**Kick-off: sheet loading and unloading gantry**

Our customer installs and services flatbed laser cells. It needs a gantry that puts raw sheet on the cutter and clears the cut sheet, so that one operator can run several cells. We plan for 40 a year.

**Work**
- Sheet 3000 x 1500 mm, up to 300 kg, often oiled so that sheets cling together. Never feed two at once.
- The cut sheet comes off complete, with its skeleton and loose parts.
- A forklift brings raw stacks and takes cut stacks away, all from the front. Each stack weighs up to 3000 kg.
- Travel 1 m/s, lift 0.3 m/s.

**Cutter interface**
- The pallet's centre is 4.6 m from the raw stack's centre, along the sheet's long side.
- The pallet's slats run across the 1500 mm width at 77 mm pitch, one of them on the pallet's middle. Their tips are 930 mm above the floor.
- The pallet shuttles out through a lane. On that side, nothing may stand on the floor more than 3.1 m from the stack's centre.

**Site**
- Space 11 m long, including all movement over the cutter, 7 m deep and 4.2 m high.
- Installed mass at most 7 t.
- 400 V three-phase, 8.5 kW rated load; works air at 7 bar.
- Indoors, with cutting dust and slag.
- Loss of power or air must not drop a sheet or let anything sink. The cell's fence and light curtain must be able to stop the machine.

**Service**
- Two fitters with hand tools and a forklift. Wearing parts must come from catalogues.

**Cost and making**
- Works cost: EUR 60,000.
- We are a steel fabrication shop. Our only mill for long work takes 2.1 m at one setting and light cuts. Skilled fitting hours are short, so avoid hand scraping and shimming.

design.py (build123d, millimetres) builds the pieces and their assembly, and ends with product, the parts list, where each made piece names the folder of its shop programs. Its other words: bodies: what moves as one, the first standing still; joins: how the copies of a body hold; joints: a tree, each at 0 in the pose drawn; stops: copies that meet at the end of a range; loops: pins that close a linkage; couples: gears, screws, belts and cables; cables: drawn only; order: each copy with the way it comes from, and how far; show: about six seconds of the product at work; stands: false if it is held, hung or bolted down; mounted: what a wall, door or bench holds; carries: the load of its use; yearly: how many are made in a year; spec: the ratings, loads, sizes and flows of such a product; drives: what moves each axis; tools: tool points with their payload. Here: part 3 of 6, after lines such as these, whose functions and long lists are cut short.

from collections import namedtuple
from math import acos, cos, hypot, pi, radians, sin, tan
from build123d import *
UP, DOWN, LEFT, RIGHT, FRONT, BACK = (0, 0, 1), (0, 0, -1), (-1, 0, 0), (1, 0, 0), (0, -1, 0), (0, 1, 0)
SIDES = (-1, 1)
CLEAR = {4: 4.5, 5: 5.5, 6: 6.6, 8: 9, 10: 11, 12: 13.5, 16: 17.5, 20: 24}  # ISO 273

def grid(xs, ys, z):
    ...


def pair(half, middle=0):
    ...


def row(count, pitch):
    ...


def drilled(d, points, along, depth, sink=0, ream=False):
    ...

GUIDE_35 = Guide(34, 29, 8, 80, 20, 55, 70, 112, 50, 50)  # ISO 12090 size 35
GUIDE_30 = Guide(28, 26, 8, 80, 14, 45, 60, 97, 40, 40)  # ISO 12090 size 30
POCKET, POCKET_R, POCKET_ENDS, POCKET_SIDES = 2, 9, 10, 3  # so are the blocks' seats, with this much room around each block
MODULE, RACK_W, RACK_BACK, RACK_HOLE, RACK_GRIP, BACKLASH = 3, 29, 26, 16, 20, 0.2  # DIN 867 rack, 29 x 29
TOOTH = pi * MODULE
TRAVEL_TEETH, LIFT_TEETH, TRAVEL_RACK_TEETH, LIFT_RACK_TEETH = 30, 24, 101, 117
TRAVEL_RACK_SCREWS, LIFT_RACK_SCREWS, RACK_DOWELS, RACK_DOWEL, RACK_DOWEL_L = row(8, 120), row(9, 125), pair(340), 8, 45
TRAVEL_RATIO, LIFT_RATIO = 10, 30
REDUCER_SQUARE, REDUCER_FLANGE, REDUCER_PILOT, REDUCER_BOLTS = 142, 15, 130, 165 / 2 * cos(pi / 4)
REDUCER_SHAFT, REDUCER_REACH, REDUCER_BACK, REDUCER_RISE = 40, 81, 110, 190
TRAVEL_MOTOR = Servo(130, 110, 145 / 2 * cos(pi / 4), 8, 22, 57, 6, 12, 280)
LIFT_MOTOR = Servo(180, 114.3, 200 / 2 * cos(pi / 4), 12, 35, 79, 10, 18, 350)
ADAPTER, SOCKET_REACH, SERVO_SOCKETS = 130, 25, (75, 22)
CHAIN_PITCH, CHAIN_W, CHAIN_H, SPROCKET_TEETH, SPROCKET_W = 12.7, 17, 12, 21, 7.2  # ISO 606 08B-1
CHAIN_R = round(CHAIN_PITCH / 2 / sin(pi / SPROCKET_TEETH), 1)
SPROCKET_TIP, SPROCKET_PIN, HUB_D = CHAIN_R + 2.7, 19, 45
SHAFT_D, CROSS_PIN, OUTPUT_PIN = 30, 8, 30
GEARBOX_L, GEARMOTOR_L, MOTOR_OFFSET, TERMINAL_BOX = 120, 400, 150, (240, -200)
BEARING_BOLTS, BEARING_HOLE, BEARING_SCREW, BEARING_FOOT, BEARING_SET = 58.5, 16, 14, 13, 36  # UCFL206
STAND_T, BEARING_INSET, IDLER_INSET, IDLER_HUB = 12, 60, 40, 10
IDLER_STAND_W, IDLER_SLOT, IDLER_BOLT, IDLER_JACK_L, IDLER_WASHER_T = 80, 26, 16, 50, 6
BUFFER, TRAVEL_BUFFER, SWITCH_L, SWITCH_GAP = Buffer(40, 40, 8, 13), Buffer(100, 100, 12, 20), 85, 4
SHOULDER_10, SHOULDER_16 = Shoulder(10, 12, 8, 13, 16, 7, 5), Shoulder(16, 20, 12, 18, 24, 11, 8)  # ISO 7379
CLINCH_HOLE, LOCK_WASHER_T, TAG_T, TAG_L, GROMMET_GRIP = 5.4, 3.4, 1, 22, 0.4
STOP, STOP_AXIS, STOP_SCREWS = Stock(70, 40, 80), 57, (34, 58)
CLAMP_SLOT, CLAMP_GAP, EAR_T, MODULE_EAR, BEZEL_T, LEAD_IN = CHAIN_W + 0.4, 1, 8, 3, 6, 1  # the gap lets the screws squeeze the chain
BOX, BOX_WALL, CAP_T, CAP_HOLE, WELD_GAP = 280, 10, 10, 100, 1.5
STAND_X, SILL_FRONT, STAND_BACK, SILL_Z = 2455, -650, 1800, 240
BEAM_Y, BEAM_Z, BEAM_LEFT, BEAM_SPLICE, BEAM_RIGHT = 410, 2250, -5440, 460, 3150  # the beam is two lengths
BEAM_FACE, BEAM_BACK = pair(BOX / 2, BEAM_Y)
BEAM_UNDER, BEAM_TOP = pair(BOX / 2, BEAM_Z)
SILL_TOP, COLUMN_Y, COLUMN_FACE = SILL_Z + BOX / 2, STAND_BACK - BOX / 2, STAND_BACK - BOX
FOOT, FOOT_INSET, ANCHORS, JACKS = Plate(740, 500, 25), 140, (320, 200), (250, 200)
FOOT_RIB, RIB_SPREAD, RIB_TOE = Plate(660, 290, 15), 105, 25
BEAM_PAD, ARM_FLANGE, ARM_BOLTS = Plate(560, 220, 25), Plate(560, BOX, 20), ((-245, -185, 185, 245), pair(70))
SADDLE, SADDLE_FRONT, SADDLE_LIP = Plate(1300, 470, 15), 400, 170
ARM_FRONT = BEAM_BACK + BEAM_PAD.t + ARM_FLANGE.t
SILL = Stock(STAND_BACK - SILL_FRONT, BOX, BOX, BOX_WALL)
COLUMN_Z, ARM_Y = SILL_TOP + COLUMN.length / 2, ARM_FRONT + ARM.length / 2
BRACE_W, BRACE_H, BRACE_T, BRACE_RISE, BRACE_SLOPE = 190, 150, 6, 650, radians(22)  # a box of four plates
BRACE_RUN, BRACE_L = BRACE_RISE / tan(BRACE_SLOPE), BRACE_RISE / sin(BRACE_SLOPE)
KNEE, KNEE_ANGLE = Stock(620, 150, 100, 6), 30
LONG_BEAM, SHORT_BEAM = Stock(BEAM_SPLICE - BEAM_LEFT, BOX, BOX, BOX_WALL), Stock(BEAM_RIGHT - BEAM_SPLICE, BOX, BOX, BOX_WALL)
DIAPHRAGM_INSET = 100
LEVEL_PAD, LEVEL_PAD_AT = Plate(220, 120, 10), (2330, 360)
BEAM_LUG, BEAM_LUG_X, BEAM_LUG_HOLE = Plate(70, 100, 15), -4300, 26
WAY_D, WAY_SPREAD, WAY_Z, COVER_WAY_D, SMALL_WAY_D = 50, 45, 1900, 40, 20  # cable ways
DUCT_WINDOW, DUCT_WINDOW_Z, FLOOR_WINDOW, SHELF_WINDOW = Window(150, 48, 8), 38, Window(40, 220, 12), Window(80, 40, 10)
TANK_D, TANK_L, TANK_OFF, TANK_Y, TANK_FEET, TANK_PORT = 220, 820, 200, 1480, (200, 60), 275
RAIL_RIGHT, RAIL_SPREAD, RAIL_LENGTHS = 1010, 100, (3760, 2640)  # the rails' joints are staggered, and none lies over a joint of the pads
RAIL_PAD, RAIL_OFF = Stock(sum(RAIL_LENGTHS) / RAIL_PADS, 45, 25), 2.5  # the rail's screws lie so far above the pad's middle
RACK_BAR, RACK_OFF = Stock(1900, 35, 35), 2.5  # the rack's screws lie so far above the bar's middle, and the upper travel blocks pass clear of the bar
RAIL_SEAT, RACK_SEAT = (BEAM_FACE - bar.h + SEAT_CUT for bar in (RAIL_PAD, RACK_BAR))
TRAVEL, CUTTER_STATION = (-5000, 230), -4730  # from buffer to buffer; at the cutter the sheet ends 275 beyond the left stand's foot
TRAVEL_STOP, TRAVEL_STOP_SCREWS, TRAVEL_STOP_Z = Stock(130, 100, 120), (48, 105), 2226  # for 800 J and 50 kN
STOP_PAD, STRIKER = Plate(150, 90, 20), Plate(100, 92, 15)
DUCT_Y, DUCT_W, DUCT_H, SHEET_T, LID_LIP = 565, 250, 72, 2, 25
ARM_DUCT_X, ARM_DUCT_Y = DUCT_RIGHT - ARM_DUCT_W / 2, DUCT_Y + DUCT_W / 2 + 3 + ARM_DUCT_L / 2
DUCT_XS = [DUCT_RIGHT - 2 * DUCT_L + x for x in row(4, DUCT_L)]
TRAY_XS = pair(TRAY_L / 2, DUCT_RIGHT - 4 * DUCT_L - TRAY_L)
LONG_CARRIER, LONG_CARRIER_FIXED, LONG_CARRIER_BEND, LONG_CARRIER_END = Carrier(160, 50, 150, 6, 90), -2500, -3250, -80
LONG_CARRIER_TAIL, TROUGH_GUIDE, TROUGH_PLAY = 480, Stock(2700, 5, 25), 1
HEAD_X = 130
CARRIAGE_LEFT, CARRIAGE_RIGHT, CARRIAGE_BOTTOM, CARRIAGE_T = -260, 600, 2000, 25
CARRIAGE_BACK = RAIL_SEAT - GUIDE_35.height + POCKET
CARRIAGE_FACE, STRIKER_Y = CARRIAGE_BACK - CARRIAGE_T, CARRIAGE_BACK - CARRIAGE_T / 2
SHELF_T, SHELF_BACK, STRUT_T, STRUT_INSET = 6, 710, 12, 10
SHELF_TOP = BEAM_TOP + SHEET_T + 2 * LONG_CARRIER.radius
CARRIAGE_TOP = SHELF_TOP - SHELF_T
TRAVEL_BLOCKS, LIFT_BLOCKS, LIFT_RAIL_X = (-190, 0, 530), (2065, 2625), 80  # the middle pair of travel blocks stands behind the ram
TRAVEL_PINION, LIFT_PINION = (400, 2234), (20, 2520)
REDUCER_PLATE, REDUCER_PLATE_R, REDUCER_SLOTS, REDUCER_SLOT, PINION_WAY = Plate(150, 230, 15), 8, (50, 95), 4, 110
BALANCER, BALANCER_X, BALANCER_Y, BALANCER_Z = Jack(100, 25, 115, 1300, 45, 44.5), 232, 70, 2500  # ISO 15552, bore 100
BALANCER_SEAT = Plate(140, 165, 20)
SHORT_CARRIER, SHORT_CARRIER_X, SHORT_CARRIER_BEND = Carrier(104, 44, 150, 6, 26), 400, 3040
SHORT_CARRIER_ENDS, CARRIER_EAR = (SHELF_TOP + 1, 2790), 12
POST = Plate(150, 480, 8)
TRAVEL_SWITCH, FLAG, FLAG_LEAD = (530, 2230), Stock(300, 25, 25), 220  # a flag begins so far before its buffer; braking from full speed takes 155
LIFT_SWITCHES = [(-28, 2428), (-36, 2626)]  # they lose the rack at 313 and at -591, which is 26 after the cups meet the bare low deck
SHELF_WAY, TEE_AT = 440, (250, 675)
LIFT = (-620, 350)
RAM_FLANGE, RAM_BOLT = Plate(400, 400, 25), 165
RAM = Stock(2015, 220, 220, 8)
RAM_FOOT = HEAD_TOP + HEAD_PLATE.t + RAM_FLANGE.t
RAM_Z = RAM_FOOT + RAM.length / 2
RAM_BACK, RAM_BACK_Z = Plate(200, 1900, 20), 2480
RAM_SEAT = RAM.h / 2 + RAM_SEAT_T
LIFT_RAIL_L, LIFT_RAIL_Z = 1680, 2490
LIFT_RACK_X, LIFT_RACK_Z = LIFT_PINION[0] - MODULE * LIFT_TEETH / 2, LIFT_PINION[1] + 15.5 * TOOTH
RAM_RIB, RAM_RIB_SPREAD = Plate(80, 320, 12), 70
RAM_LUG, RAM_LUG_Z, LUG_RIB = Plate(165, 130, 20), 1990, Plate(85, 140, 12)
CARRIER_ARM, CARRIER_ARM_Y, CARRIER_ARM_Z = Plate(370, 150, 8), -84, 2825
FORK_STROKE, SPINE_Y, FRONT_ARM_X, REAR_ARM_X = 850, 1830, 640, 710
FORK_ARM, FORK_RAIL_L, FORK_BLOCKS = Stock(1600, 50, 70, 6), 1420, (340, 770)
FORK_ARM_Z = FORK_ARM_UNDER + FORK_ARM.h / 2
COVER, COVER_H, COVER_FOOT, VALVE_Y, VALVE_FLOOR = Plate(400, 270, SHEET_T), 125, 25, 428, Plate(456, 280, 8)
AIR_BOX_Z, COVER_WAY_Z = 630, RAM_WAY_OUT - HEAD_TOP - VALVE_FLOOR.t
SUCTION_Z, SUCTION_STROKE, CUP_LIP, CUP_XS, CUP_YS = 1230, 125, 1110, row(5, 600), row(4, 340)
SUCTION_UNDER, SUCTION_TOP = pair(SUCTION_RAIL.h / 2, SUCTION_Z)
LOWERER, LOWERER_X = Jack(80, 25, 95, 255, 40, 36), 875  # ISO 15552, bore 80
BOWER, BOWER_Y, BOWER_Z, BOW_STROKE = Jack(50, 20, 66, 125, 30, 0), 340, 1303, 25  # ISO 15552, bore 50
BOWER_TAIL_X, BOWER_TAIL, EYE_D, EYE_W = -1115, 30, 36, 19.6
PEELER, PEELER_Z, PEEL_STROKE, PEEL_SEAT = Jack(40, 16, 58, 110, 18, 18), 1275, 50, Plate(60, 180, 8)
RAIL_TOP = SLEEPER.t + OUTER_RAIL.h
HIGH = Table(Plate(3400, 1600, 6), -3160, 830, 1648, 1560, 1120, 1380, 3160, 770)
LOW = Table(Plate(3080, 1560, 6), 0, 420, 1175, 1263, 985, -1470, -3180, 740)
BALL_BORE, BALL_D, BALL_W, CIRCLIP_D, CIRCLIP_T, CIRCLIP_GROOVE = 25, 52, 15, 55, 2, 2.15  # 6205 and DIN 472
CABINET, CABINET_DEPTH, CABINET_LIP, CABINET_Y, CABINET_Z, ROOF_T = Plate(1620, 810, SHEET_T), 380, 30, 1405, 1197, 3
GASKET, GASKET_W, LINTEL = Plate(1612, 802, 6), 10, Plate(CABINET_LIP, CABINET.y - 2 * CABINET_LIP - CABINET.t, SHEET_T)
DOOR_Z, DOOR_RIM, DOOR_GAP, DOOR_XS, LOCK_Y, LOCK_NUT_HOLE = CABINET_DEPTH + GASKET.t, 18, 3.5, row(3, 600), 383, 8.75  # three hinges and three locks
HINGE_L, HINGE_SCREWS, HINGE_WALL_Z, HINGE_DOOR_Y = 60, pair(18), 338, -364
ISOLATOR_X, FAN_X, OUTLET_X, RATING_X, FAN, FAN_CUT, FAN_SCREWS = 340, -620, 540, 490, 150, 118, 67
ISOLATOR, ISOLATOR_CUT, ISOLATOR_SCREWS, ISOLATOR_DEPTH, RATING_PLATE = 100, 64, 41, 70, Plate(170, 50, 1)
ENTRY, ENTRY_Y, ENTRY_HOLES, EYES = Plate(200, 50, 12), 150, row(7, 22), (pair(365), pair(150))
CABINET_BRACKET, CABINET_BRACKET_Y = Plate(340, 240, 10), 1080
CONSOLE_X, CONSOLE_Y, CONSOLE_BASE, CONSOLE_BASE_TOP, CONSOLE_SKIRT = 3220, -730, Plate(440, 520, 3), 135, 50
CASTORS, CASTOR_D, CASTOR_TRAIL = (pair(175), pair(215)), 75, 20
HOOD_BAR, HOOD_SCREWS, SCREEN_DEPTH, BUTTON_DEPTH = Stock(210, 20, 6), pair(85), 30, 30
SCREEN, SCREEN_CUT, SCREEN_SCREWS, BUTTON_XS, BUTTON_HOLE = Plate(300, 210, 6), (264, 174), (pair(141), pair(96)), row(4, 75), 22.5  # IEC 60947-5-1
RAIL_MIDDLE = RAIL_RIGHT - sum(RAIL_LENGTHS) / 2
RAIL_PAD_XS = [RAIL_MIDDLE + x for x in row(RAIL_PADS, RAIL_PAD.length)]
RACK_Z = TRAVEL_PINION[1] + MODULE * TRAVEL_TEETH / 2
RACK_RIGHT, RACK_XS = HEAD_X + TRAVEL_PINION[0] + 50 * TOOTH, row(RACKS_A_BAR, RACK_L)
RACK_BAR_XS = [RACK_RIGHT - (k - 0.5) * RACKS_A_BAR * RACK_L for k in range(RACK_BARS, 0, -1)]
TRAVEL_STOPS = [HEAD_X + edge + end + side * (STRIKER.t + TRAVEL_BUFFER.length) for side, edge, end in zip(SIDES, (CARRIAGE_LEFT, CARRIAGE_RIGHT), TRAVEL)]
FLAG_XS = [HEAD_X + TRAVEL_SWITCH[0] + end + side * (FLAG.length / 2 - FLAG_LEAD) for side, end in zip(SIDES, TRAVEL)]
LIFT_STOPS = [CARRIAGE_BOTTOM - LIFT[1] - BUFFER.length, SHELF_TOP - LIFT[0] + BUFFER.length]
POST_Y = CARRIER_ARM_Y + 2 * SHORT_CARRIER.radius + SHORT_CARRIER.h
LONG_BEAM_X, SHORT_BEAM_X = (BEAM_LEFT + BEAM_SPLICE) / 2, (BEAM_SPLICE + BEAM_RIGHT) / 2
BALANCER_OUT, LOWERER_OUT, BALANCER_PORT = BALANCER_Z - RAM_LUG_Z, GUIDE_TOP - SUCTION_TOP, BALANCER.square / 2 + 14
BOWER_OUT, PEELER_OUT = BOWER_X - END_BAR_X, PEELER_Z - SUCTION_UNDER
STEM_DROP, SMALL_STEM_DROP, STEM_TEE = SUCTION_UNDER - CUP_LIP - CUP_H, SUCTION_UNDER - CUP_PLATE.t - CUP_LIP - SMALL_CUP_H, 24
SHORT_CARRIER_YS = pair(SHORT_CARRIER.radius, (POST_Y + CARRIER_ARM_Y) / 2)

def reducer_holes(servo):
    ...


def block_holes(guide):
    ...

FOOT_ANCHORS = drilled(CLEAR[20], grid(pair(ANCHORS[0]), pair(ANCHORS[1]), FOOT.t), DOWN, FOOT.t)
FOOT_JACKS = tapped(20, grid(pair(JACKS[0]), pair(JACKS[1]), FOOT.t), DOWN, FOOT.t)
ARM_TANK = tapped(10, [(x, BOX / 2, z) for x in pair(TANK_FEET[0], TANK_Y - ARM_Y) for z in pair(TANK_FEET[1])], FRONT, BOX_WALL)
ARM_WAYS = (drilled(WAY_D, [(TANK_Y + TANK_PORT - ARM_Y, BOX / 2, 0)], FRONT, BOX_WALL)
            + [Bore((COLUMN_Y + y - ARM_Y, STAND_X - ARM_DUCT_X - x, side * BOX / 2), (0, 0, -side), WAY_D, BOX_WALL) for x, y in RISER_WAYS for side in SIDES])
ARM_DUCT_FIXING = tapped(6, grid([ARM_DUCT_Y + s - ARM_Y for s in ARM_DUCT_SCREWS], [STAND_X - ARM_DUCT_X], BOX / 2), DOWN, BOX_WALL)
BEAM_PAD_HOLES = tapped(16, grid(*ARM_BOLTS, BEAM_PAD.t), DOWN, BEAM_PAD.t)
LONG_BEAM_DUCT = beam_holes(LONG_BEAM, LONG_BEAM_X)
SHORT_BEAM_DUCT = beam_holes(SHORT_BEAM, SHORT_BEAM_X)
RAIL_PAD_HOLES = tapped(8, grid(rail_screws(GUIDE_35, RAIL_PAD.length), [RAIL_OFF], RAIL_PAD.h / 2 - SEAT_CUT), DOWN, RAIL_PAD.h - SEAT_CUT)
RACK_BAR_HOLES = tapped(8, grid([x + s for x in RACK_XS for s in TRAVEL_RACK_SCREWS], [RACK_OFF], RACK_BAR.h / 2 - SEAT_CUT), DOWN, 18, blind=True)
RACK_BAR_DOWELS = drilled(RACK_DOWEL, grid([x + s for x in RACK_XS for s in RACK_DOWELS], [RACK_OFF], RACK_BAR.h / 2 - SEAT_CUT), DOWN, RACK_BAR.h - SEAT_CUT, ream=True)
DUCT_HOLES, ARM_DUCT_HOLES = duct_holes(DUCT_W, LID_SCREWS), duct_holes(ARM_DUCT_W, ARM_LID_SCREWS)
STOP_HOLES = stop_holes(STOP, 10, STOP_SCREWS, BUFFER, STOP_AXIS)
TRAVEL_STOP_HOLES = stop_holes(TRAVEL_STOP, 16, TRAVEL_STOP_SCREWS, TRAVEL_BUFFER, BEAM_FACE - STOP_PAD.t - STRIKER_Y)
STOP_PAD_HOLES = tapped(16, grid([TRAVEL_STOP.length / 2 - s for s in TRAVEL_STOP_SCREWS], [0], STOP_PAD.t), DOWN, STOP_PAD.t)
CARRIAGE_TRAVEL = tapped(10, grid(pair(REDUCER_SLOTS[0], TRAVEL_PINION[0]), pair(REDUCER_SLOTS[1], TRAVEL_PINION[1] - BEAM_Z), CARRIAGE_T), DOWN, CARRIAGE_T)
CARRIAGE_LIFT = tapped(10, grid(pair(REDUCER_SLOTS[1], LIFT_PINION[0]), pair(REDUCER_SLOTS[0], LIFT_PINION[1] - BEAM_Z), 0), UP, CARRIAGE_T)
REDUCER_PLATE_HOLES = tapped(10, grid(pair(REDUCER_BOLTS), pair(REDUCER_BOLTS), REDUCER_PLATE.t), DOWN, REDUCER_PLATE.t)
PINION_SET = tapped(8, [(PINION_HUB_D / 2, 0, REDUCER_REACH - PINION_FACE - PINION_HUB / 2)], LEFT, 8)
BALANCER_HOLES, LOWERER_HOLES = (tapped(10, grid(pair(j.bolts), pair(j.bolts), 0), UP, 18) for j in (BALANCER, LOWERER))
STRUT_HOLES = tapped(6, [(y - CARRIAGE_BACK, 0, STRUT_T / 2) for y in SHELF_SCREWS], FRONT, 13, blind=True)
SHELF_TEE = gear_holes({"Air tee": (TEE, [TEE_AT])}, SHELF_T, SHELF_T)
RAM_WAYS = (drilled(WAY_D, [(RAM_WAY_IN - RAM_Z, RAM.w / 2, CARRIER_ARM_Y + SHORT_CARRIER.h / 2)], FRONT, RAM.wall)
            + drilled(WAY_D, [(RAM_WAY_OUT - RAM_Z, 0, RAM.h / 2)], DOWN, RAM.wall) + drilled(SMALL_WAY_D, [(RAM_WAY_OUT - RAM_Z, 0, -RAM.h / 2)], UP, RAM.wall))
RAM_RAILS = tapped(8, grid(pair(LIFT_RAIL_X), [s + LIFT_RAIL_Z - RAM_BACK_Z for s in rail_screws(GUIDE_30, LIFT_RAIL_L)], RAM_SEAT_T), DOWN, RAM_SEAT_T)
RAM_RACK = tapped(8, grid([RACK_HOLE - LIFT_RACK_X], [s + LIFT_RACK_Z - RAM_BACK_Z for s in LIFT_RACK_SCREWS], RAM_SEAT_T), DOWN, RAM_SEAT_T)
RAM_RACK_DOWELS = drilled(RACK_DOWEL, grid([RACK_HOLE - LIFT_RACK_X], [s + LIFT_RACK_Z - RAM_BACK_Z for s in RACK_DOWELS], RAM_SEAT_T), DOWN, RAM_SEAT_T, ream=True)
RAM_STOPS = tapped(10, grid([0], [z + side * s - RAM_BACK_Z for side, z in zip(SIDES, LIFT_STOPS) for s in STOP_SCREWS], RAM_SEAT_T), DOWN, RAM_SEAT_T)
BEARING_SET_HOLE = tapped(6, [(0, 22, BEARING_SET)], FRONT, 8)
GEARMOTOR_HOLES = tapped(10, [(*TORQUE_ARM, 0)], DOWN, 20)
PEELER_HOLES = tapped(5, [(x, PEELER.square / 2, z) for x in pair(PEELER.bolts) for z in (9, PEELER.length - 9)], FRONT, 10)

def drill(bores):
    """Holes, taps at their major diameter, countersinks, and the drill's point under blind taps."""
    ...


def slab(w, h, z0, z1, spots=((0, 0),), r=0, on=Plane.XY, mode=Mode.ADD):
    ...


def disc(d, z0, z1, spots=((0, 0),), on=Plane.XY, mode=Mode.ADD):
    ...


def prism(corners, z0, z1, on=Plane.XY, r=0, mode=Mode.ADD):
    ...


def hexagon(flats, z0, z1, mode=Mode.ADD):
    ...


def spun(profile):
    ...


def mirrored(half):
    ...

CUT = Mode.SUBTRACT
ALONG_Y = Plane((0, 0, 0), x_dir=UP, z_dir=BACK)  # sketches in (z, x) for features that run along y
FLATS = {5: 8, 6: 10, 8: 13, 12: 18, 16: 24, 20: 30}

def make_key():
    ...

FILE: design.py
def make_reducer_output():
    with BuildPart() as p:
        disc(REDUCER_SHAFT, -REDUCER_BACK - 30, REDUCER_REACH)
        chamfer(p.faces().sort_by(Axis.Z)[-1].edges(), LEAD_IN)
        disc(90, -50, -20)
        add(make_key(), mode=CUT)
    return p.part


def make_reducer_input(servo):
    """Drawn in the servo's coordinates; the bore has a DIN 6885 keyway."""
    with BuildPart() as p:
        disc(servo.shaft + 14, 10, REDUCER_RISE - REDUCER_SHAFT / 2 - 0.5)
        disc(servo.shaft + 28, 70, 90)
        disc(servo.shaft, 10, servo.reach + 1, mode=CUT)
        slab(6, servo.key, 10, servo.reach + 1, [(servo.shaft / 2 - 0.4, 0)], mode=CUT)
    return p.part


def make_servo(servo):
    """Flange on z = 0, shaft along +z; the power and encoder sockets look along +x."""
    with BuildPart() as p:
        slab(servo.square, servo.square, 45 - servo.length, -servo.flange)
        chamfer(p.edges().filter_by(Axis.Z), 0.3 * servo.square)
        slab(servo.square, servo.square, -servo.flange, 0, r=8)
        disc(servo.pilot - 0.04, 0, 6)
        disc(0.8 * servo.square, -servo.length, 45 - servo.length)
        for d, z in zip((28, 22), SERVO_SOCKETS):
            disc(d, 0, servo.square / 2 + SOCKET_REACH, [(0, z - servo.length)], on=Plane.YZ)
        disc(CLEAR[servo.screw], -servo.flange, 0, grid(pair(servo.bolts), pair(servo.bolts), 0), mode=CUT)
        disc(servo.shaft + 0.1, 19.9 - servo.length, 6, mode=CUT)
        disc(servo.square / 2 + 1, 89.9 - servo.length, -29.9, mode=CUT)
    return p.part


def make_servo_rotor(servo):
    with BuildPart() as p:
        disc(servo.shaft, 20 - servo.length, servo.reach)
        disc(servo.square / 2, 90 - servo.length, -30)
        slab(6, servo.key, 14, servo.reach - 3, [(servo.shaft / 2 - 0.5, 0)])
    return p.part


def make_gearmotor():
    """Parallel-shaft gearmotor: face on z = 0, hollow shaft on the axis, the motor above it."""
    motor = [(0, MOTOR_OFFSET)]
    with BuildPart() as p:
        prism(mirrored([(58, -60), (84, MOTOR_OFFSET + 80)]), -GEARBOX_L, 0, r=52)
        disc(136, 110 - GEARMOTOR_L, -GEARBOX_L, motor)
        with BuildSketch(Plane.XY.offset(110 - GEARMOTOR_L)):
            with Locations(*motor):
                with PolarLocations(69, 18):
                    Rectangle(12, 4)
        extrude(amount=GEARMOTOR_L - GEARBOX_L - 130)
        disc(154, -GEARMOTOR_L, 110 - GEARMOTOR_L, motor)
        chamfer(p.faces().sort_by(Axis.Z)[0].edges(), 14)
        slab(80, 50, TERMINAL_BOX[1] - 45, TERMINAL_BOX[1] + 45, [(0, TERMINAL_BOX[0] - 10)], r=6)
        disc(HUB_D + 0.1, -GEARBOX_L, 0, mode=CUT)
        disc(80.2, -80.1, -39.9, mode=CUT)
        drill(GEARMOTOR_HOLES)
    return p.part


def make_gearmotor_output():
    with BuildPart() as p:
        disc(HUB_D, -GEARBOX_L - 3, OUTPUT_PIN + 15)
        disc(80, -80, -40)
        disc(SHAFT_D + 0.04, -GEARBOX_L - 3, OUTPUT_PIN + 15, mode=CUT)
        disc(CROSS_PIN, -HUB_D, HUB_D, [(OUTPUT_PIN, 0)], on=ALONG_Y, mode=CUT)
    return p.part


def sprocket_teeth():
    with BuildSketch(Plane.XY.offset(-SPROCKET_W / 2)) as teeth:
        Circle(SPROCKET_TIP)
        with PolarLocations(CHAIN_R + 0.5, SPROCKET_TEETH):
            Circle(4.8, mode=CUT)
    extrude(teeth.sketch, SPROCKET_W)


def make_sprocket():
    with BuildPart() as p:
        sprocket_teeth()
        disc(HUB_D, 0, SPROCKET_PIN + 12)
        disc(SHAFT_D + 0.04, -SPROCKET_W, SPROCKET_PIN + 12, mode=CUT)
        disc(CROSS_PIN, -HUB_D, HUB_D, [(SPROCKET_PIN, 0)], on=ALONG_Y, mode=CUT)
    return p.part


def make_idler():
    with BuildPart() as p:
        sprocket_teeth()
        disc(26.1, -SPROCKET_W, SPROCKET_W, mode=CUT)
    return p.part


def make_idler_hub():
    with BuildPart() as p:
        disc(26, -IDLER_HUB, IDLER_HUB)
        disc(32, -IDLER_HUB, -SPROCKET_W / 2 - 0.05)
        disc(32, SPROCKET_W / 2 + 0.05, IDLER_INSET - IDLER_WASHER_T)
        disc(16.2, -IDLER_HUB, IDLER_INSET, mode=CUT)
    return p.part


def make_roller_chain(centres):
    with BuildPart() as p:
        with BuildSketch():
            SlotCenterToCenter(centres, 2 * CHAIN_R + CHAIN_H)
            SlotCenterToCenter(centres, 2 * CHAIN_R - CHAIN_H, mode=CUT)
        extrude(amount=CHAIN_W / 2, both=True)
        with BuildSketch():
            SlotCenterToCenter(centres, 2 * SPROCKET_TIP + 0.2)
            Rectangle(centres - 2 * CHAIN_R, 2 * CHAIN_R + CHAIN_H)
        extrude(amount=SPROCKET_W / 2 + 0.25, both=True, mode=CUT)
    return p.part


def make_flange_bearing():
    with BuildPart() as p:
        prism(mirrored([(18, -38), (74, -12), (74, 12), (18, 38)]), 0, BEARING_FOOT, r=10)
        disc(80, 0, 31)
        disc(44.1, 0, 31, mode=CUT)
        disc(50.1, 13.95, 22.05, mode=CUT)
        disc(BEARING_HOLE, 0, BEARING_FOOT, grid(pair(BEARING_BOLTS), [0], 0), mode=CUT)
    return p.part


def make_bearing_insert():
    with BuildPart() as p:
        disc(44, 2, BEARING_SET + 5)
        disc(50, 14, 22)
        disc(SHAFT_D + 0.04, 0, BEARING_SET + 5, mode=CUT)
        drill(BEARING_SET_HOLE)
    return p.part


def barrel(jack, tie_rods=False):
    """An air cylinder with its rod end on z = 0 and its body above."""
    if tie_rods:
        disc(jack.bore + 6, 0, jack.length)
        disc(10, 0, jack.length, grid(pair(jack.bolts), pair(jack.bolts), 0))
    else:
        slab(jack.square - 8, jack.square - 8, 0, jack.length, r=jack.square / 5)
    slab(jack.square, jack.square, 0, jack.cap, r=5)
    slab(jack.square, jack.square, jack.length - jack.cap / (3 if tie_rods else 1), jack.length, r=5)
    disc(jack.bore, jack.cap, jack.length - jack.cap, mode=CUT)
    disc(jack.rod + 0.1, 0, jack.cap, mode=CUT)


def end_switches(jack, side):
    """A magnetic switch at each end of the barrel; their leads join in the middle."""
    flank = side * (jack.square / 2 - 3)
    slab(3, 6, jack.cap + 4, jack.length - jack.cap - 4, [(0, flank)])
    for z in (jack.cap + 2, jack.length - jack.cap - 26):
        slab(8, 10, z, z + 24, [(0, flank)])


def piston(jack, z0, z1, out, thread, stud):
    """Piston from z0 to z1, and the rod with its shoulder so far out of the cylinder."""
    disc(jack.bore - 0.1, z0, z1)
    disc(jack.rod, -out, z0)
    disc(thread, -out - stud, -out)


def make_balance_cylinder():
    with BuildPart() as p:
        barrel(BALANCER, tie_rods=True)
        slab(28, 20, 12, 45, [(BALANCER_PORT - 4, 0)])
        drill(BALANCER_HOLES)
    return p.part


def make_balance_rod():
    with BuildPart() as p:
        piston(BALANCER, BALANCER.cap + 700, BALANCER.cap + 760, BALANCER_OUT, 20, 42)
        disc(50, -BALANCER_OUT, 70 - BALANCER_OUT)
    return p.part


def make_frame_cylinder():
    with BuildPart() as p:
        barrel(LOWERER)
        end_switches(LOWERER, -1)
        drill(LOWERER_HOLES)
    return p.part


def make_frame_rod():
    with BuildPart() as p:
        piston(LOWERER, LOWERER.cap + SUCTION_STROKE, LOWERER.length - LOWERER.cap, LOWERER_OUT, 20, 62)
        hexagon(FLATS[20], -LOWERER_OUT, 90 - LOWERER_OUT)
        disc(45, 10 - LOWERER_OUT, 70 - LOWERER_OUT)  # the floating joint
    return p.part


def swivel_eye(z):
    disc(EYE_D, -EYE_W / 2, EYE_W / 2, [(0, z)], on=Plane.YZ)
    disc(SHOULDER_16.d, -EYE_W, EYE_W, [(0, z)], on=Plane.YZ, mode=CUT)


def make_bow_cylinder():
    with BuildPart() as p:
        barrel(BOWER)
        end_switches(BOWER, 1)
        slab(EYE_W, EYE_D - 4, BOWER.length, BOWER.length + BOWER_TAIL)
        swivel_eye(BOWER.length + BOWER_TAIL)
    return p.part


def make_bow_rod():
    with BuildPart() as p:
        piston(BOWER, BOWER.cap, BOWER.length - BOWER.cap - BOW_STROKE, BOWER_OUT - 40, 16, 30)
        hexagon(FLATS[16], 30 - BOWER_OUT, 72 - BOWER_OUT)
        swivel_eye(-BOWER_OUT)
    return p.part


def make_peel_cylinder():
    with BuildPart() as p:
        barrel(PEELER)
        end_switches(PEELER, -1)
        drill(PEELER_HOLES)
    return p.part


def make_peel_rod():
    with BuildPart() as p:
        piston(PEELER, PEELER.cap, PEELER.length - PEELER.cap - PEEL_STROKE, PEELER_OUT, 12, 16)
        hexagon(FLATS[12], -PEELER_OUT, 6 - PEELER_OUT)
    return p.part


def make_cup_stem(thread, grip, drop, port):
    """Sprung stem: the collar bears on z = 0, the cup's shoulder is so far below, and the hose tee is on top."""
    with BuildPart() as p:
        disc(thread, 0, grip + 14)
        disc(thread - 4, 0, grip + STEM_TEE + 6)
        hexagon(FLATS[thread], -8, 0)
        disc(thread - 2, -drop, 0)
        for z in range(14, int(drop) - 16, 8):
            disc(thread + 3, -z - 3, -z)
        hexagon(FLATS[thread] - 3, -drop, 10 - drop)
        disc(port[0], -drop - 8, -drop)
        disc(5, -drop - 8, grip + STEM_TEE, mode=CUT)
        disc(thread - 7.6, -thread, thread, [(0, grip + STEM_TEE - 2)], on=Plane.YZ, mode=CUT)
    return p.part


def make_cup(d, high, port):
    with BuildPart() as p:
        spun([(2.5, 9), (d / 2 - 12, 5), (d / 2 - 2, 0), (d / 2, 0), (d / 2 - 1, 3), (d / 4 + 2, high - 13), (port[0], high - 11), (port[0], high), (2.5, high)])
        disc(port[0], high - 10, high, mode=CUT)
    return p.part


def make_bellows_cup(d, high, port):
    with BuildPart() as p:
        spun([(2.5, 6), (d / 2 - 2, 0), (d / 2, 0), (d / 2 - 1, 2), (d / 3, 9), (d / 2, 15), (d / 3, high - 13), (port[0], high - 11), (port[0], high), (2.5, high)])
        disc(port[0], high - 10, high, mode=CUT)
    return p.part


def make_probe():
    with BuildPart() as p:
        disc(30, -30, 45)
        disc(42, CUP_LIP + 30 - SUCTION_TOP, 0)
        disc(60, CUP_LIP + 2 - SUCTION_TOP, CUP_LIP + 40 - SUCTION_TOP)
    return p.part


def make_buffer(size):
    with BuildPart() as p:
        disc(size.d, 0, size.length)
        chamfer(p.faces().sort_by(Axis.Z)[-1].edges(), size.d / 10)
        disc(size.stud, -size.reach, 0)
    return p.part


def make_proximity_switch():
    """Its sensing face is on z = 0 and looks along -z."""
    with BuildPart() as p:
        disc(12, 0, SWITCH_L)
    return p.part


def make_carrier_bend(size, tail=0):
    """The links that lie in and beside a cable chain's bend; the straight runs leave along +x."""
    with BuildPart() as p:
        with BuildSketch(Plane.YZ):
            with Locations((size.radius, 0)):
                RectangleRounded(size.h, size.w, 2 * size.wall)
                RectangleRounded(size.h - 2 * size.wall, size.w - 2 * size.wall, size.wall, mode=CUT)
        revolve(axis=Axis.Z, revolution_arc=180)
        if tail:
            extrude(p.faces().filter_by(Axis.X), tail, dir=RIGHT)
    return p.part


def make_carrier_bracket(size, hole):
    """The end link of a cable chain; it lies on z = 0, and the chain leaves along +x."""
    ears = grid([20], pair(size.w / 2 + CARRIER_EAR), 0)
    with BuildPart() as p:
        slab(size.bracket, size.w + 2, 0, size.h, [(size.bracket / 2, 0)])
        slab(40, 2 * CARRIER_EAR - 2, 0, EAR_T, ears)
        slab(size.bracket, size.w - 2 * size.wall, size.wall, size.h - size.wall, [(size.bracket / 2, 0)], mode=CUT)
        disc(hole, 0, EAR_T, ears, mode=CUT)
    return p.part


def make_grommet(d, length):
    """Its collar lies on z = 0, and its sleeve is pushed down into the hole."""
    with BuildPart() as p:
        disc(d + 8, 0, 2)
        disc(d + GROMMET_GRIP, -length, 0)
        disc(d - 3, -length, 2, mode=CUT)
    return p.part


def make_edge_grommet(window, length):
    w, h, r = window
    with BuildPart() as p:
        slab(w + 8, h + 8, 0, 2, r=r + 4)
        slab(w + GROMMET_GRIP, h + GROMMET_GRIP, -length, 0, r=r + GROMMET_GRIP / 2)
        slab(w - 3, h - 3, -length, 2, r=r - 1.5, mode=CUT)
    return p.part


def make_air_receiver():
    """Lies along z; its feet look along +x."""
    feet = [(y, z) for y in pair(TANK_FEET[1]) for z in pair(TANK_FEET[0])]
    with BuildPart() as p:
        disc(TANK_D, -TANK_L / 2, TANK_L / 2)
        fillet(p.edges().filter_by(GeomType.CIRCLE), 40)
        slab(80, 16, 0, TANK_OFF, grid([0], pair(TANK_FEET[0]), 0), on=Plane.YZ)
        slab(160, 50, TANK_OFF - 6, TANK_OFF, grid([0], pair(TANK_FEET[0]), 0), on=Plane.YZ)
        disc(CLEAR[10], TANK_OFF - 6, TANK_OFF, feet, on=Plane.YZ, mode=CUT)
        disc(40, 0, TANK_D / 2 + 20, [(0, -TANK_PORT)], on=Plane.YZ)
        slab(70, 70, -TANK_D / 2 - 40, 0, on=Plane.YZ)
        disc(24, 0, TANK_D / 2 + 50, [(TANK_L / 2 - 90, 0)], on=ALONG_Y)
        disc(20, -TANK_D / 2 - 30, 0, on=ALONG_Y)
    return p.part


def make_module(size):
    """A unit with two fixing ears and a row of terminals or ports at each end of its face."""
    with BuildPart() as p:
        slab(size.h, size.w, 0, size.d - 8, r=3)
        slab(size.h / 5, size.w - 8, 0, size.d, grid(pair(size.h / 3), [0], 0))
        slab(size.h + 30, min(size.w - 8, 40), 0, MODULE_EAR)
        disc(CLEAR[5], 0, MODULE_EAR, grid(pair(size.h / 2 + 8), [0], 0), mode=CUT)
    return p.part


def make_filter(depth):
    with BuildPart() as p:
        slab(FAN, FAN, 0, BEZEL_T, r=6)
        slab(FAN_CUT - 1, FAN_CUT - 1, -depth, 0)
        slab(FAN_CUT - 14, 7, -depth, BEZEL_T, grid([0], row(8, 13), 0), mode=CUT)
        disc(CLEAR[4], 0, BEZEL_T, grid(pair(FAN_SCREWS), pair(FAN_SCREWS), 0), mode=CUT)
    return p.part


def make_isolator():
    with BuildPart() as p:
        slab(ISOLATOR, ISOLATOR, 0, BEZEL_T, r=6)
        slab(ISOLATOR_CUT - 1, ISOLATOR_CUT - 1, -ISOLATOR_DEPTH, 0)
        disc(10, -30, BEZEL_T, mode=CUT)
        disc(CLEAR[4], 0, BEZEL_T, grid(pair(ISOLATOR_SCREWS), pair(ISOLATOR_SCREWS), 0), mode=CUT)
    return p.part


def make_isolator_knob():
    with BuildPart() as p:
        disc(10, -30, BEZEL_T)
        disc(56, BEZEL_T, BEZEL_T + 10)
        slab(16, 66, BEZEL_T + 4, BEZEL_T + 34, r=6)
    return p.part


def make_cable_entry():
    with BuildPart() as p:
        slab(ENTRY.x, ENTRY.y, 0, ENTRY.t, r=6)
        disc(16, 0, ENTRY.t, grid(ENTRY_HOLES, [0], 0), mode=CUT)
        disc(CLEAR[5], 0, ENTRY.t, grid(pair(ENTRY.x / 2 - 8), [0], 0), mode=CUT)
    return p.part


def make_eye_bolt():
    with BuildPart() as p:
        disc(8, -13, 0)
        disc(20, 0, 6)
        disc(36, -4, 4, [(0, 20)], on=Plane.XZ)
        disc(20, -4, 4, [(0, 20)], on=Plane.XZ, mode=CUT)
    return p.part


def make_door_hinge():
    """Drawn shut, in the cabinet's coordinates: one leaf on the rear wall and one on the door, with the pin beside the door's rim."""
    wall, face = -CABINET.y / 2, DOOR_Z + CABINET.t
    y, z = wall - 13, DOOR_Z + CABINET.t / 2 - DOOR_RIM
    with BuildPart() as p:
        with BuildSketch(Plane.YZ):
            Polygon((wall, HINGE_WALL_Z - 12), (wall, z - 7), (y, z), (y - 6, z - 5), (wall - BEZEL_T, z - 19), (wall - BEZEL_T, HINGE_WALL_Z - 12), align=None)
            Polygon((y - 6, z), (y + 6, z), (y + 6, face), (HINGE_DOOR_Y + 12, face), (HINGE_DOOR_Y + 12, face + BEZEL_T), (y - 6, face + BEZEL_T), align=None)
            with Locations((y, z)):
                Circle(8)
        extrude(amount=HINGE_L / 2, both=True)
        disc(CLEAR[4], wall - BEZEL_T, wall, [(HINGE_WALL_Z, x) for x in HINGE_SCREWS], on=ALONG_Y, mode=CUT)
        disc(CLEAR[4], face, face + BEZEL_T, grid(HINGE_SCREWS, [HINGE_DOOR_Y], 0), mode=CUT)
    return p.part


def make_door_lock():
    with BuildPart() as p:
        spun([(0, -16), (3, -16), (3, 0), (10, 0), (10, 3), (7, 6), (7, 14), (13, 18), (13, 24), (0, 24)])
        slab(8, 8, 16, 24, mode=CUT)
    return p.part


def make_door_gasket():
    """Sold 8 thick, and drawn squeezed."""
    with BuildPart() as p:
        slab(GASKET.x, GASKET.y, 0, GASKET.t)
        slab(GASKET.x - 2 * GASKET_W, GASKET.y - 2 * GASKET_W, 0, GASKET.t, mode=CUT)
    return p.part


def make_castor():
    """The wheel's axle is on the origin, along x."""
    top = CONSOLE_BASE_TOP - CONSOLE_BASE.t - CASTOR_D / 2
    with BuildPart() as p:
        prism([(-10, -10), (12, -10), (CASTOR_TRAIL + 25, 55), (CASTOR_TRAIL - 25, 55)], -19, 19, on=Plane.YZ)
        slab(30, 200, -20, CASTOR_D / 2 + 5, mode=CUT)
        disc(8, -19, 19, on=Plane.YZ)
        disc(46, 55, top, [(0, CASTOR_TRAIL)])
        disc(12, top, top + 12, [(0, CASTOR_TRAIL)])
    return p.part


def make_castor_wheel():
    with BuildPart() as p:
        disc(CASTOR_D, -14.9, 14.9, on=Plane.YZ)
        chamfer(p.edges().filter_by(GeomType.CIRCLE), 4)
        disc(8.1, -15, 15, on=Plane.YZ, mode=CUT)
    return p.part


def make_touch_screen():
    with BuildPart() as p:
        slab(SCREEN.x, SCREEN.y, 0, SCREEN.t, r=6)
        slab(SCREEN_CUT[0] - 2, SCREEN_CUT[1] - 2, -SCREEN_DEPTH, 0)
        slab(SCREEN_CUT[0] - 10, SCREEN_CUT[1] - 10, SCREEN.t - 1, SCREEN.t, mode=CUT)
        disc(CLEAR[4], 0, SCREEN.t, grid(*SCREEN_SCREWS, 0), mode=CUT)
    return p.part


def make_button(head, high):
    with BuildPart() as p:
        disc(22, -BUTTON_DEPTH, high)
        disc(29, 0, 7)
        disc(head, high - 10, high)
        chamfer(p.faces().sort_by(Axis.Z)[-1].edges(), 2)
    return p.part


def make_circlip():
    with BuildPart() as p:
        disc(CIRCLIP_D, 0, CIRCLIP_T)
        disc(46, 0, CIRCLIP_T, mode=CUT)
        slab(20, 10, 0, CIRCLIP_T, [(CIRCLIP_D / 2, 0)], mode=CUT)
    return p.part


# Where each copy goes, in the order of assembly

PLACES, PLACE_OF, BODIES, JOINS = {}, {}, {"frame": []}, []
JOINTS, LOOPS, COUPLES, STOPS = [], [], [], []


def at(x, y, z, face=UP, along=None):
    """A place whose z axis is face and whose x axis is along; on upright faces y is up."""
    along = along or (RIGHT if face in (UP, DOWN) else Vector(UP).cross(Vector(face)))
    return Plane((x, y, z), x_dir=along, z_dir=face).location


def x_way(side):
    return (side, 0, 0)


def y_way(side):
    return (0, side, 0)


def spot(copy, x=0, y=0, z=0):
    return tuple(round(v, 2) for v in (PLACE_OF[copy] * Pos(x, y, z)).position)


def facing(place):
    return tuple(round(v, 4) + 0 for v in Plane(place).z_dir)


class Bench:
    """One group of pieces that is built up on its own."""

    def __init__(self, name, body="frame"):
        self.name, self.body, self.steps = name, body, []

    def put(self, piece, *places, way=None, travel=300, body=None, unit=False, then=None, **joins):
        """Adds copies, each coming from its own +z unless a way is given. then: a further move on the way out; unit: with the step before."""
        copies = []
        for place in places:
            PLACES.setdefault(piece, []).append(place)
            copy = f"{piece}-{len(PLACES[piece])}"
            PLACE_OF[copy] = place
            BODIES.setdefault(body or self.body, []).append(copy)
            JOINS.extend([copy, other, how] for how, others in joins.items() for other in others)
            step = {"put": [copy], "path": [[travel * v for v in way or facing(place)], *[then] * bool(then)]}
            if unit or copies and self.steps[-1]["path"] == step["path"]:
                self.steps[-1]["put"].append(copy)
            else:
                self.steps.append(step)
            copies.append(copy)
        return copies

    def screws(self, piece, copies, bores, grip, travel=60, **how):
        """Screws into these tapped holes of these copies, through so much grip."""
        heads = [PLACE_OF[c] * Plane(Vector(b.at) - Vector(b.along) * grip, z_dir=-Vector(b.along)).location for c in copies for b in bores]
        return self.put(piece, *sorted(heads, key=facing), travel=travel, **how)

    def grommets(self, piece, copy, bores, grip=0, travel=20):
        return self.screws(piece, [copy], bores, grip, travel, press=[copy])

    def nuts(self, piece, copy, bores, **how):
        """Nuts on the far side of these holes."""
        backs = [b._replace(at=Vector(b.at) + Vector(b.along) * b.depth, along=-Vector(b.along)) for b in bores]
        return self.screws(piece, [copy], backs, 0, 12, **how)

    def thread(self, piece, place, body=None):
        copies = self.put(piece, place, body=body)
        self.steps[-1] = {"put": list(copies), "in_place": "threaded"}
        return copies

    def take(self, group, *path):
        self.steps += [{"group": group.name, "steps": group.steps}, {"put": ["@" + group.name], "path": list(path)}]


def hinge(name, on, copy, axis, **more):
    JOINTS.append({"name": name, "type": "hinge", "on": on, "moves": name, "at": spot(copy), "axis": axis, **more})


def slide(name, on, moves, point, axis, ends, **more):
    JOINTS.append({"name": name, "type": "slide", "on": on, "moves": moves, "at": point, "axis": axis, "range": sorted(ends), **more})


def end_stop(bench, piece, place, toward, seat, bores):
    """A stop block whose face is at place, with its buffer looking toward what it stops."""
    block = bench.put(piece, at(*place[:3], place[3], toward) * Pos(-STOP.length / 2, 0, STOP.h / 2), travel=100)
    bench.screws("Screw M10x90", seat, bores, STOP.h, travel=110)
    return bench.screws("Buffer", block, STOP_HOLES[-1:], 0, travel=30)


def fit_switch(bench, place, reach, body=None):
    """A proximity switch with its face at place; its gap is set by its thread and locked by a nut on the plate's face, which lies so far behind."""
    bench.put("Proximity switch", place, travel=100, body=body)
    bench.put("Switch nut", place * Pos(0, 0, reach), travel=SWITCH_L + 5 - reach, body=body)


def fit_gear(bench, gear, panel, z, bores):
    for piece, (_, spots) in gear.items():
        bench.put(piece, *[PLACE_OF[panel[0]] * Pos(x, y, z) for x, y in spots], travel=400)
    bench.screws("Button screw M5x8", panel, bores, MODULE_EAR)


def fit_cover(bench, place, seat, bores):
    cover = bench.put("Box cover", place)
    bench.screws("Button screw M5x8", seat, bores, COVER.t)
    bench.grommets("Cover grommet", cover[0], drilled(COVER_WAY_D, [(-COVER.x / 2, 0, COVER_WAY_Z)], RIGHT, COVER.t))


slide("travel", "frame", "carriage", (HEAD_X, CARRIAGE_BACK, BEAM_Z), RIGHT, TRAVEL, after={"fork": FORK_STROKE})
slide("lift", "carriage", "head", (HEAD_X, RAM_SEAT, BEAM_Z), UP, LIFT)
slide("fork", "head", "front fork", (HEAD_X, -FORK_BLOCKS[0], FORK_ARM_Z), BACK, (0, FORK_STROKE))
slide("rear fork", "head", "rear fork", (HEAD_X, FORK_BLOCKS[0], FORK_ARM_Z), FRONT, (0, FORK_STROKE))
slide("suction", "head", "suction frame", (HEAD_X, 0, SUCTION_Z), DOWN, (0, SUCTION_STROKE))
slide("low table", "frame", "low table", (0, LOW.y, RAIL_TOP), BACK, (0, LOW.stroke))
slide("high table", "frame", "high table", (0, HIGH.y, RAIL_TOP), BACK, (0, HIGH.stroke))


def erect_stand(site, side, hand):
    b, x = Bench(hand.lower() + " stand"), side * STAND_X
    sill = b.put("Sill", at(x, SILL_FRONT + SILL.length / 2, SILL_Z, UP, BACK))
    feet = []
    for end, y in zip(SIDES, (SILL_FRONT, STAND_BACK)):
        middle = y - end * FOOT_INSET
        ribs = b.put("Foot rib", at(x, middle - end * RIB_SPREAD, FOOT.t, FRONT), way=DOWN, weld=sill)
        feet += b.put("Foot plate", at(x, middle, 0), way=DOWN, weld=ribs)
        b.put("Sill cap", at(x, y, SILL_Z, y_way(end)), weld=sill + feet[-1:])
    column = b.put(hand + " column", at(x, COLUMN_Y, COLUMN_Z, RIGHT, UP), way=UP, weld=sill)
    toe, slope, back = COLUMN_FACE - BRACE_RUN, (0, cos(BRACE_SLOPE), sin(BRACE_SLOPE)), (0, -sin(BRACE_SLOPE), cos(BRACE_SLOPE))
    sides = b.put("Brace side", *[at(s, toe, SILL_TOP, RIGHT) for s in pair((BRACE_W - BRACE_T) / 2, x)], way=back, weld=sill + column)
    b.put("Brace bottom", at(x, toe, SILL_TOP, back, slope) * Pos(0, 0, -BRACE_H), weld=sides)
    b.put("Brace top", at(x, toe, SILL_TOP, back, slope) * Pos(0, 0, -BRACE_T), weld=sides)
    arm = b.put(hand + " arm", at(x, ARM_Y, BEAM_Z, UP, BACK), weld=column)
    b.put("Tube cap", at(x, STAND_BACK, BEAM_Z, BACK), weld=arm)
    flange = b.put("Arm flange", at(x, ARM_FRONT, BEAM_Z, FRONT), weld=arm)
    b.put("Saddle", at(x, SADDLE_FRONT, BEAM_UNDER - SADDLE.t), way=DOWN, weld=arm + flange)
    c, s = cos(radians(KNEE_ANGLE)), sin(radians(KNEE_ANGLE))
    b.put("Knee", at(x, COLUMN_FACE - c * KNEE.length / 2, BEAM_UNDER - s * KNEE.length / 2, (0, s, c), (0, c, -s)), way=(0, -s, -c), weld=arm + column)
    if side > 0:
        b.put("Cabinet bracket", at(x + BOX / 2, CABINET_BRACKET_Y, CABINET_Z - CABINET.x / 2 - ROOF_T, BACK, RIGHT), way=RIGHT, weld=sill)
    else:
        b.put("Blanking disc", at(x, COLUMN_Y, BEAM_TOP), weld=arm)
    site.take(b, (0, 0, 300))
    site.screws("Jack screw", feet, FOOT_JACKS, 60 - FOOT.t)
    site.screws("Stand anchor", feet, FOOT_ANCHORS, 0)


def erect_beam(site):
    halves = Bench("beam"), Bench("short beam")
    for b, piece, tube, x in zip(halves, ("Long beam", "Short beam"), (LONG_BEAM, SHORT_BEAM), (LONG_BEAM_X, SHORT_BEAM_X)):
        length = b.put(piece, at(x, BEAM_Y, BEAM_Z))
        b.put("Diaphragm", *[at(x + s * (tube.length / 2 - DIAPHRAGM_INSET), BEAM_Y, BEAM_Z - WELD_GAP, x_way(s)) for s in SIDES], weld=length)
    b, tubes = halves[0], ["Long beam-1", "Short beam-1"]
    b.take(halves[1], (300, 0, 0))
    JOINS.append([*tubes, "weld"])
    pads = []
    for s, x, tube in zip(SIDES, (BEAM_LEFT, BEAM_RIGHT), tubes):
        b.put("Tube cap", at(x, BEAM_Y, BEAM_Z, x_way(s)), weld=[tube])
        pads += b.put("Beam pad", at(s * STAND_X, BEAM_BACK, BEAM_Z, BACK), weld=[tube])
    b.put("Level pad", at(*LEVEL_PAD_AT, BEAM_TOP), weld=tubes[1:])
    b.put("Beam lug", at(BEAM_LUG_X, BEAM_Y, BEAM_TOP, FRONT), way=UP, weld=tubes[:1])
    seats, bars = [], []
    for x in RACK_BAR_XS:
        bars += b.put("Rack bar", at(x, BEAM_FACE - RACK_BAR.h / 2, RACK_Z + RACK_HOLE - RACK_OFF, FRONT), weld=tubes if x == RACK_BAR_XS[-1] else tubes[:1])
    for x in RAIL_PAD_XS:
        seats += b.put("Rail pad", *[at(x, BEAM_FACE - RAIL_PAD.h / 2, z - RAIL_OFF, FRONT) for z in pair(RAIL_SPREAD, BEAM_Z)], weld=tubes if x == RAIL_PAD_XS[-1] else tubes[:1])
    for k, s in enumerate(SIDES):
        b.put("Switch flag", at(FLAG_XS[k], BEAM_FACE - FLAG.h / 2, TRAVEL_SWITCH[1], FRONT), weld=[tubes[k]])
        b.put("Stop pad", at(TRAVEL_STOPS[k] + s * TRAVEL_STOP.length / 2, BEAM_FACE, TRAVEL_STOP_Z, FRONT, x_way(-s)), weld=[tubes[k]])
    for piece, end, other in zip(("Travel rail", "Short travel rail"), SIDES, RAIL_LENGTHS[::-1]):
        b.put(piece, *[at(RAIL_MIDDLE + s * end * other / 2, RAIL_SEAT, BEAM_Z + s * RAIL_SPREAD, FRONT) for s in SIDES])
    b.screws("Screw M8x35", seats, RAIL_PAD_HOLES, GUIDE_35.grip)
    for x in [bar + s for bar in RACK_BAR_XS for s in RACK_XS]:
        b.put("Travel rack", at(x, RACK_SEAT, RACK_Z, FRONT, LEFT))
    b.screws("Screw M8x35", bars, RACK_BAR_HOLES, RACK_GRIP)
    for bar in bars:
        b.screws("Rack dowel", [bar], RACK_BAR_DOWELS, RACK_W - RACK_DOWEL_L, press=[bar])
    site.take(b, (0, -5, 0), (0, 0, 400))
    site.screws("Bolt M16x40", pads, BEAM_PAD_HOLES, ARM_FLANGE.t)

def lay_ducts(site):
    for piece, xs in (("Chain tray", TRAY_XS), ("Duct", DUCT_XS[:-1]), ("Corner duct", DUCT_XS[-1:])):
        site.put(piece, *[at(x, DUCT_Y, BEAM_TOP) for x in xs], travel=30, then=(0, 600, 0))
    x = BEAM_LEFT + TROUGH_GUIDE.length / 2
    site.put("Trough guide", *[at(x, y, BEAM_TOP + SHEET_T + TROUGH_GUIDE.h / 2) for y in pair((LONG_CARRIER.w + TROUGH_GUIDE.w) / 2 + TROUGH_PLAY, DUCT_Y)], weld=["Chain tray-1", "Chain tray-2"])
    site.put("Arm duct", at(ARM_DUCT_X, ARM_DUCT_Y, BEAM_TOP, UP, BACK))
    for copy, bores in (("Long beam-1", LONG_BEAM_DUCT), ("Short beam-1", SHORT_BEAM_DUCT), ("Right arm-1", ARM_DUCT_FIXING)):
        site.screws("Button screw M6x12", [copy], bores, SHEET_T)
    site.put("Duct grommet", at(ARM_DUCT_X, DUCT_Y + DUCT_W / 2 - SHEET_T, BEAM_TOP + DUCT_WINDOW_Z, FRONT), travel=20, press=["Corner duct-1"])
    site.grommets("Arm sleeve", "Right arm-1", ARM_WAYS[2:5:2], SHEET_T, travel=300)
    site.screws("Way grommet", ["Right arm-1"], [ARM_WAYS[5]._replace(along=DOWN)], BOX_WALL, BOX / 2, then=(0, 200, 0), press=["Right arm-1"])
    site.grommets("Way grommet", "Right arm-1", ARM_WAYS[6:], SHEET_T)
    for cover, duct, bores in (*[("Duct lid", f"Duct-{k}", DUCT_HOLES) for k in range(1, len(DUCT_XS))], ("Corner lid", "Corner duct-1", DUCT_HOLES), ("Arm lid", "Arm duct-1", ARM_DUCT_HOLES)):
        site.nuts("Clinch nut", duct, bores, press=[duct])
        site.put(cover, PLACE_OF[duct], travel=30, then=(0, 1400, 0))
        site.screws("Button screw M4x8", [duct], bores, SHEET_T)
    site.grommets("Way grommet", "Right arm-1", ARM_WAYS[:1])
    site.put("Air receiver", at(STAND_X - BOX / 2 - TANK_OFF, TANK_Y, BEAM_Z, FRONT), way=LEFT)
    site.screws("Screw M10x16", ["Right arm-1"], ARM_TANK, 6, travel=30)


def fit_servo_axis(bench, name, servo, screw, face, along, point, toward_rack, sockets, bores, teeth, rack, ratio, sense):
    """Plate, reducer, pinion and servo of one axis; face is where the output shaft points."""
    word, pinion, rotor = name.capitalize(), name + " pinion", name + " rotor"
    b, gearbox, output = Bench(name + " drive", "carriage"), at(*point, face), at(*point, face, toward_rack)
    motor = at(*(gearbox * Pos(0, REDUCER_RISE, -REDUCER_BACK)).position, DOWN, sockets)
    case = b.put(word + " reducer", gearbox)
    slow = b.put(word + " reducer output", output, body=pinion, unit=True)
    fast = b.put(word + " reducer input", motor, body=rotor, unit=True)
    b.put("Key", output, way=toward_rack, travel=20, body=pinion)
    wheel = b.put(word + " pinion", output, travel=80, body=pinion)
    b.screws("Set screw M8x8", wheel, PINION_SET, 0, travel=20, body=pinion)
    outward = tuple(-v for v in face)
    plate = bench.put("Reducer plate", at(*point, outward, along) * Pos(0, 0, -REDUCER_PLATE.t), travel=600, body="carriage")
    bench.screws("Screw M10x35", ["Carriage plate-1"], bores, REDUCER_PLATE.t, body="carriage")
    bench.take(b, tuple(700 * v for v in outward))
    bench.screws("Screw M10x25", plate, REDUCER_PLATE_HOLES, REDUCER_FLANGE, travel=40, body="carriage")
    bench.put(word + " servo", motor, way=UP, travel=100, body="carriage")
    shaft_copy = bench.put(word + " servo rotor", motor, body=rotor, unit=True)
    bench.screws(screw, case, reducer_holes(servo), servo.flange, travel=40, body="carriage")
    hinge(pinion, "carriage", wheel[0], face)
    hinge(rotor, "carriage", shaft_copy[0], UP)
    turn = sense * 360 / (teeth * TOOTH)
    COUPLES.append({"follows": pinion, "drive": name, "ratio": turn, "between": [wheel[0], rack], "unit": True})
    COUPLES.append({"follows": rotor, "drive": pinion, "ratio": ratio, "between": fast + slow, "unit": True})


def build_ram():
    b, half = Bench("ram", "head"), RAM.w / 2
    tube = b.put("Ram tube", at(HEAD_X, 0, RAM_Z, BACK, UP))
    flange = b.put("Ram flange", at(HEAD_X, 0, RAM_FOOT - RAM_FLANGE.t), way=DOWN, weld=tube)
    back = b.put("Ram back", at(HEAD_X, half, RAM_BACK_Z, BACK), weld=tube)
    b.put("Ram rib", *[at(x, -half, RAM_FOOT, LEFT) for x in pair(RAM_RIB_SPREAD, HEAD_X)], way=FRONT, weld=tube + flange)
    for s in SIDES:
        b.put("Ram rib", *[at(HEAD_X + s * half, y, RAM_FOOT, y_way(-s)) for y in pair(RAM_RIB_SPREAD)], way=x_way(s), weld=tube + flange)
        lug = b.put("Ram lug", at(HEAD_X + s * BALANCER_X, BALANCER_Y, RAM_LUG_Z - RAM_LUG.t / 2, (0, 0, s), x_way(s)), way=x_way(s), weld=tube)
        b.put("Lug rib", at(HEAD_X + s * half, 15, RAM_LUG_Z - RAM_LUG.t, y_way(s), x_way(s)), way=x_way(s), weld=tube + lug)
    b.put("Carrier arm", at(HEAD_X + SHORT_CARRIER_X, CARRIER_ARM_Y, CARRIER_ARM_Z, FRONT), way=RIGHT, weld=tube)
    b.grommets("Way grommet", tube[0], RAM_WAYS[:2])
    b.grommets("Small grommet", tube[0], RAM_WAYS[2:])
    b.put("Lift rail", *[at(x, RAM_SEAT, LIFT_RAIL_Z, BACK, UP) for x in pair(LIFT_RAIL_X, HEAD_X)])
    b.screws("Screw M8x25", back, RAM_RAILS, GUIDE_30.grip)
    b.put("Lift rack", at(HEAD_X + LIFT_RACK_X, RAM_SEAT, LIFT_RACK_Z, BACK, UP))
    b.screws("Screw M8x35", back, RAM_RACK, RACK_GRIP)
    b.screws("Rack dowel", back, RAM_RACK_DOWELS, RACK_W - RACK_DOWEL_L, press=back)
    blocks = []
    for z in LIFT_BLOCKS:
        blocks += b.put("Lift block", *[at(x, RAM_SEAT, z, BACK, UP) for x in pair(LIFT_RAIL_X, HEAD_X)], way=UP, travel=1500, body="carriage")
    for k, (toward, meets) in enumerate(((UP, "Carriage plate-1"), (DOWN, "Shelf-1"))):
        buffer = end_stop(b, "Stop block", (HEAD_X, RAM_SEAT, LIFT_STOPS[k], BACK), toward, back, RAM_STOPS[2 * k:2 * k + 2])
        STOPS.append({"joint": "lift", "at": LIFT[1 - k], "between": [*buffer, meets]})
    return b, blocks


def fit_carriage(site):
    blocks = []
    for x in TRAVEL_BLOCKS:
        blocks += site.put("Travel block", *[at(HEAD_X + x, RAIL_SEAT, z, FRONT) for z in pair(RAIL_SPREAD, BEAM_Z)], way=RIGHT, travel=3400, body="carriage")
    b = Bench("carriage", "carriage")
    plate = b.put("Carriage plate", at(HEAD_X, CARRIAGE_BACK, BEAM_Z, FRONT))
    struts = b.put("Shelf strut", *[at(HEAD_X + x, CARRIAGE_BACK, CARRIAGE_TOP, RIGHT) for x in (CARRIAGE_LEFT + STRUT_INSET, CARRIAGE_RIGHT - STRUT_INSET - STRUT_T)], way=BACK, weld=plate)
    b.put("Balancer seat", *[at(x, BALANCER_Y, BALANCER_Z - BALANCER_SEAT.t) for x in pair(BALANCER_X, HEAD_X)], way=FRONT, weld=plate)
    strikers = b.put("Striker", *[at(HEAD_X + x, STRIKER_Y, TRAVEL_STOP_Z, x_way(s)) for s, x in zip(SIDES, (CARRIAGE_LEFT, CARRIAGE_RIGHT))], weld=plate)
    site.take(b, (0, -700, 0))
    site.screws("Screw M8x35", blocks, block_holes(GUIDE_35), CARRIAGE_T - POCKET, body="carriage")
    for k, pad in enumerate(("Stop pad-1", "Stop pad-2")):
        block = site.put("Travel stop", PLACE_OF[pad] * Pos(0, 0, STOP_PAD.t + TRAVEL_STOP.h / 2))
        site.screws("Lock washer", [pad], STOP_PAD_HOLES, TRAVEL_STOP.h)
        site.screws("Bolt M16x140", [pad], STOP_PAD_HOLES, TRAVEL_STOP.h + LOCK_WASHER_T, travel=160)
        buffer = site.screws("Travel buffer", block, TRAVEL_STOP_HOLES[-1:], 0, travel=30)
        STOPS.append({"joint": "travel", "at": TRAVEL[k], "between": [strikers[k], *buffer]})
    ram, blocks = build_ram()
    site.take(ram, (0, -400, 0))
    site.screws("Screw M8x35", blocks, block_holes(GUIDE_30), CARRIAGE_T - POCKET, travel=45, body="carriage")
    face = BEAM_FACE - FLAG.h - SWITCH_GAP
    fit_switch(site, at(HEAD_X + TRAVEL_SWITCH[0], face, TRAVEL_SWITCH[1], FRONT), face - CARRIAGE_FACE, "carriage")
    face = RAM_SEAT + RACK_W + SWITCH_GAP
    for x, z in LIFT_SWITCHES:
        fit_switch(site, at(HEAD_X + x, face, z, BACK), CARRIAGE_BACK - face, "carriage")
    fit_servo_axis(site, "travel", TRAVEL_MOTOR, "Screw M8x25", BACK, RIGHT, (HEAD_X + TRAVEL_PINION[0], CARRIAGE_FACE - REDUCER_PLATE.t, TRAVEL_PINION[1]),
                   UP, RIGHT, CARRIAGE_TRAVEL, TRAVEL_TEETH, "Travel rack-6", TRAVEL_RATIO, -1)
    fit_servo_axis(site, "lift", LIFT_MOTOR, "Screw M12x35", FRONT, UP, (HEAD_X + LIFT_PINION[0], CARRIAGE_BACK + REDUCER_PLATE.t, LIFT_PINION[1]),
                   LEFT, BACK, CARRIAGE_LIFT, LIFT_TEETH, "Lift rack-1", LIFT_RATIO, -1)
    for x in pair(BALANCER_X, HEAD_X):
        cylinder = site.put("Balance cylinder", at(x, BALANCER_Y, BALANCER_Z, UP, RIGHT if x > HEAD_X else LEFT), travel=1100, body="carriage")
        site.put("Balance rod", at(x, BALANCER_Y, BALANCER_Z), body="head", unit=True)
        site.screws("Screw M10x35", cylinder, BALANCER_HOLES, BALANCER_SEAT.t, body="carriage")
        site.put("Rod nut", at(x, BALANCER_Y, RAM_LUG_Z - RAM_LUG.t, DOWN), travel=40, body="head")
    lay_ducts(site)
    b = Bench("shelf", "carriage")
    shelf = b.put("Shelf", at(HEAD_X, 0, CARRIAGE_TOP))
    post = b.put("Carrier post", at(HEAD_X + SHORT_CARRIER_X, POST_Y, SHELF_TOP, BACK), way=UP, weld=shelf)
    b.put("Post web", at(HEAD_X + SHORT_CARRIER_X, POST_Y + POST.t, SHELF_TOP, RIGHT), way=BACK, weld=shelf + post)
    b.put("Shelf grommet", *[at(HEAD_X + SHORT_CARRIER_X, y, CARRIAGE_TOP, DOWN) for y in (SHORT_CARRIER_YS[1], SHELF_WAY)], press=shelf)
    site.take(b, (0, 0, 420), (0, 500, 0))
    site.screws("Screw M6x16", struts, STRUT_HOLES, SHELF_T, body="carriage")
    site.put("Air tee", at(HEAD_X + TEE_AT[0], TEE_AT[1], SHELF_TOP), body="carriage")
    site.screws("Button screw M5x8", shelf, SHELF_TEE, MODULE_EAR, body="carriage")
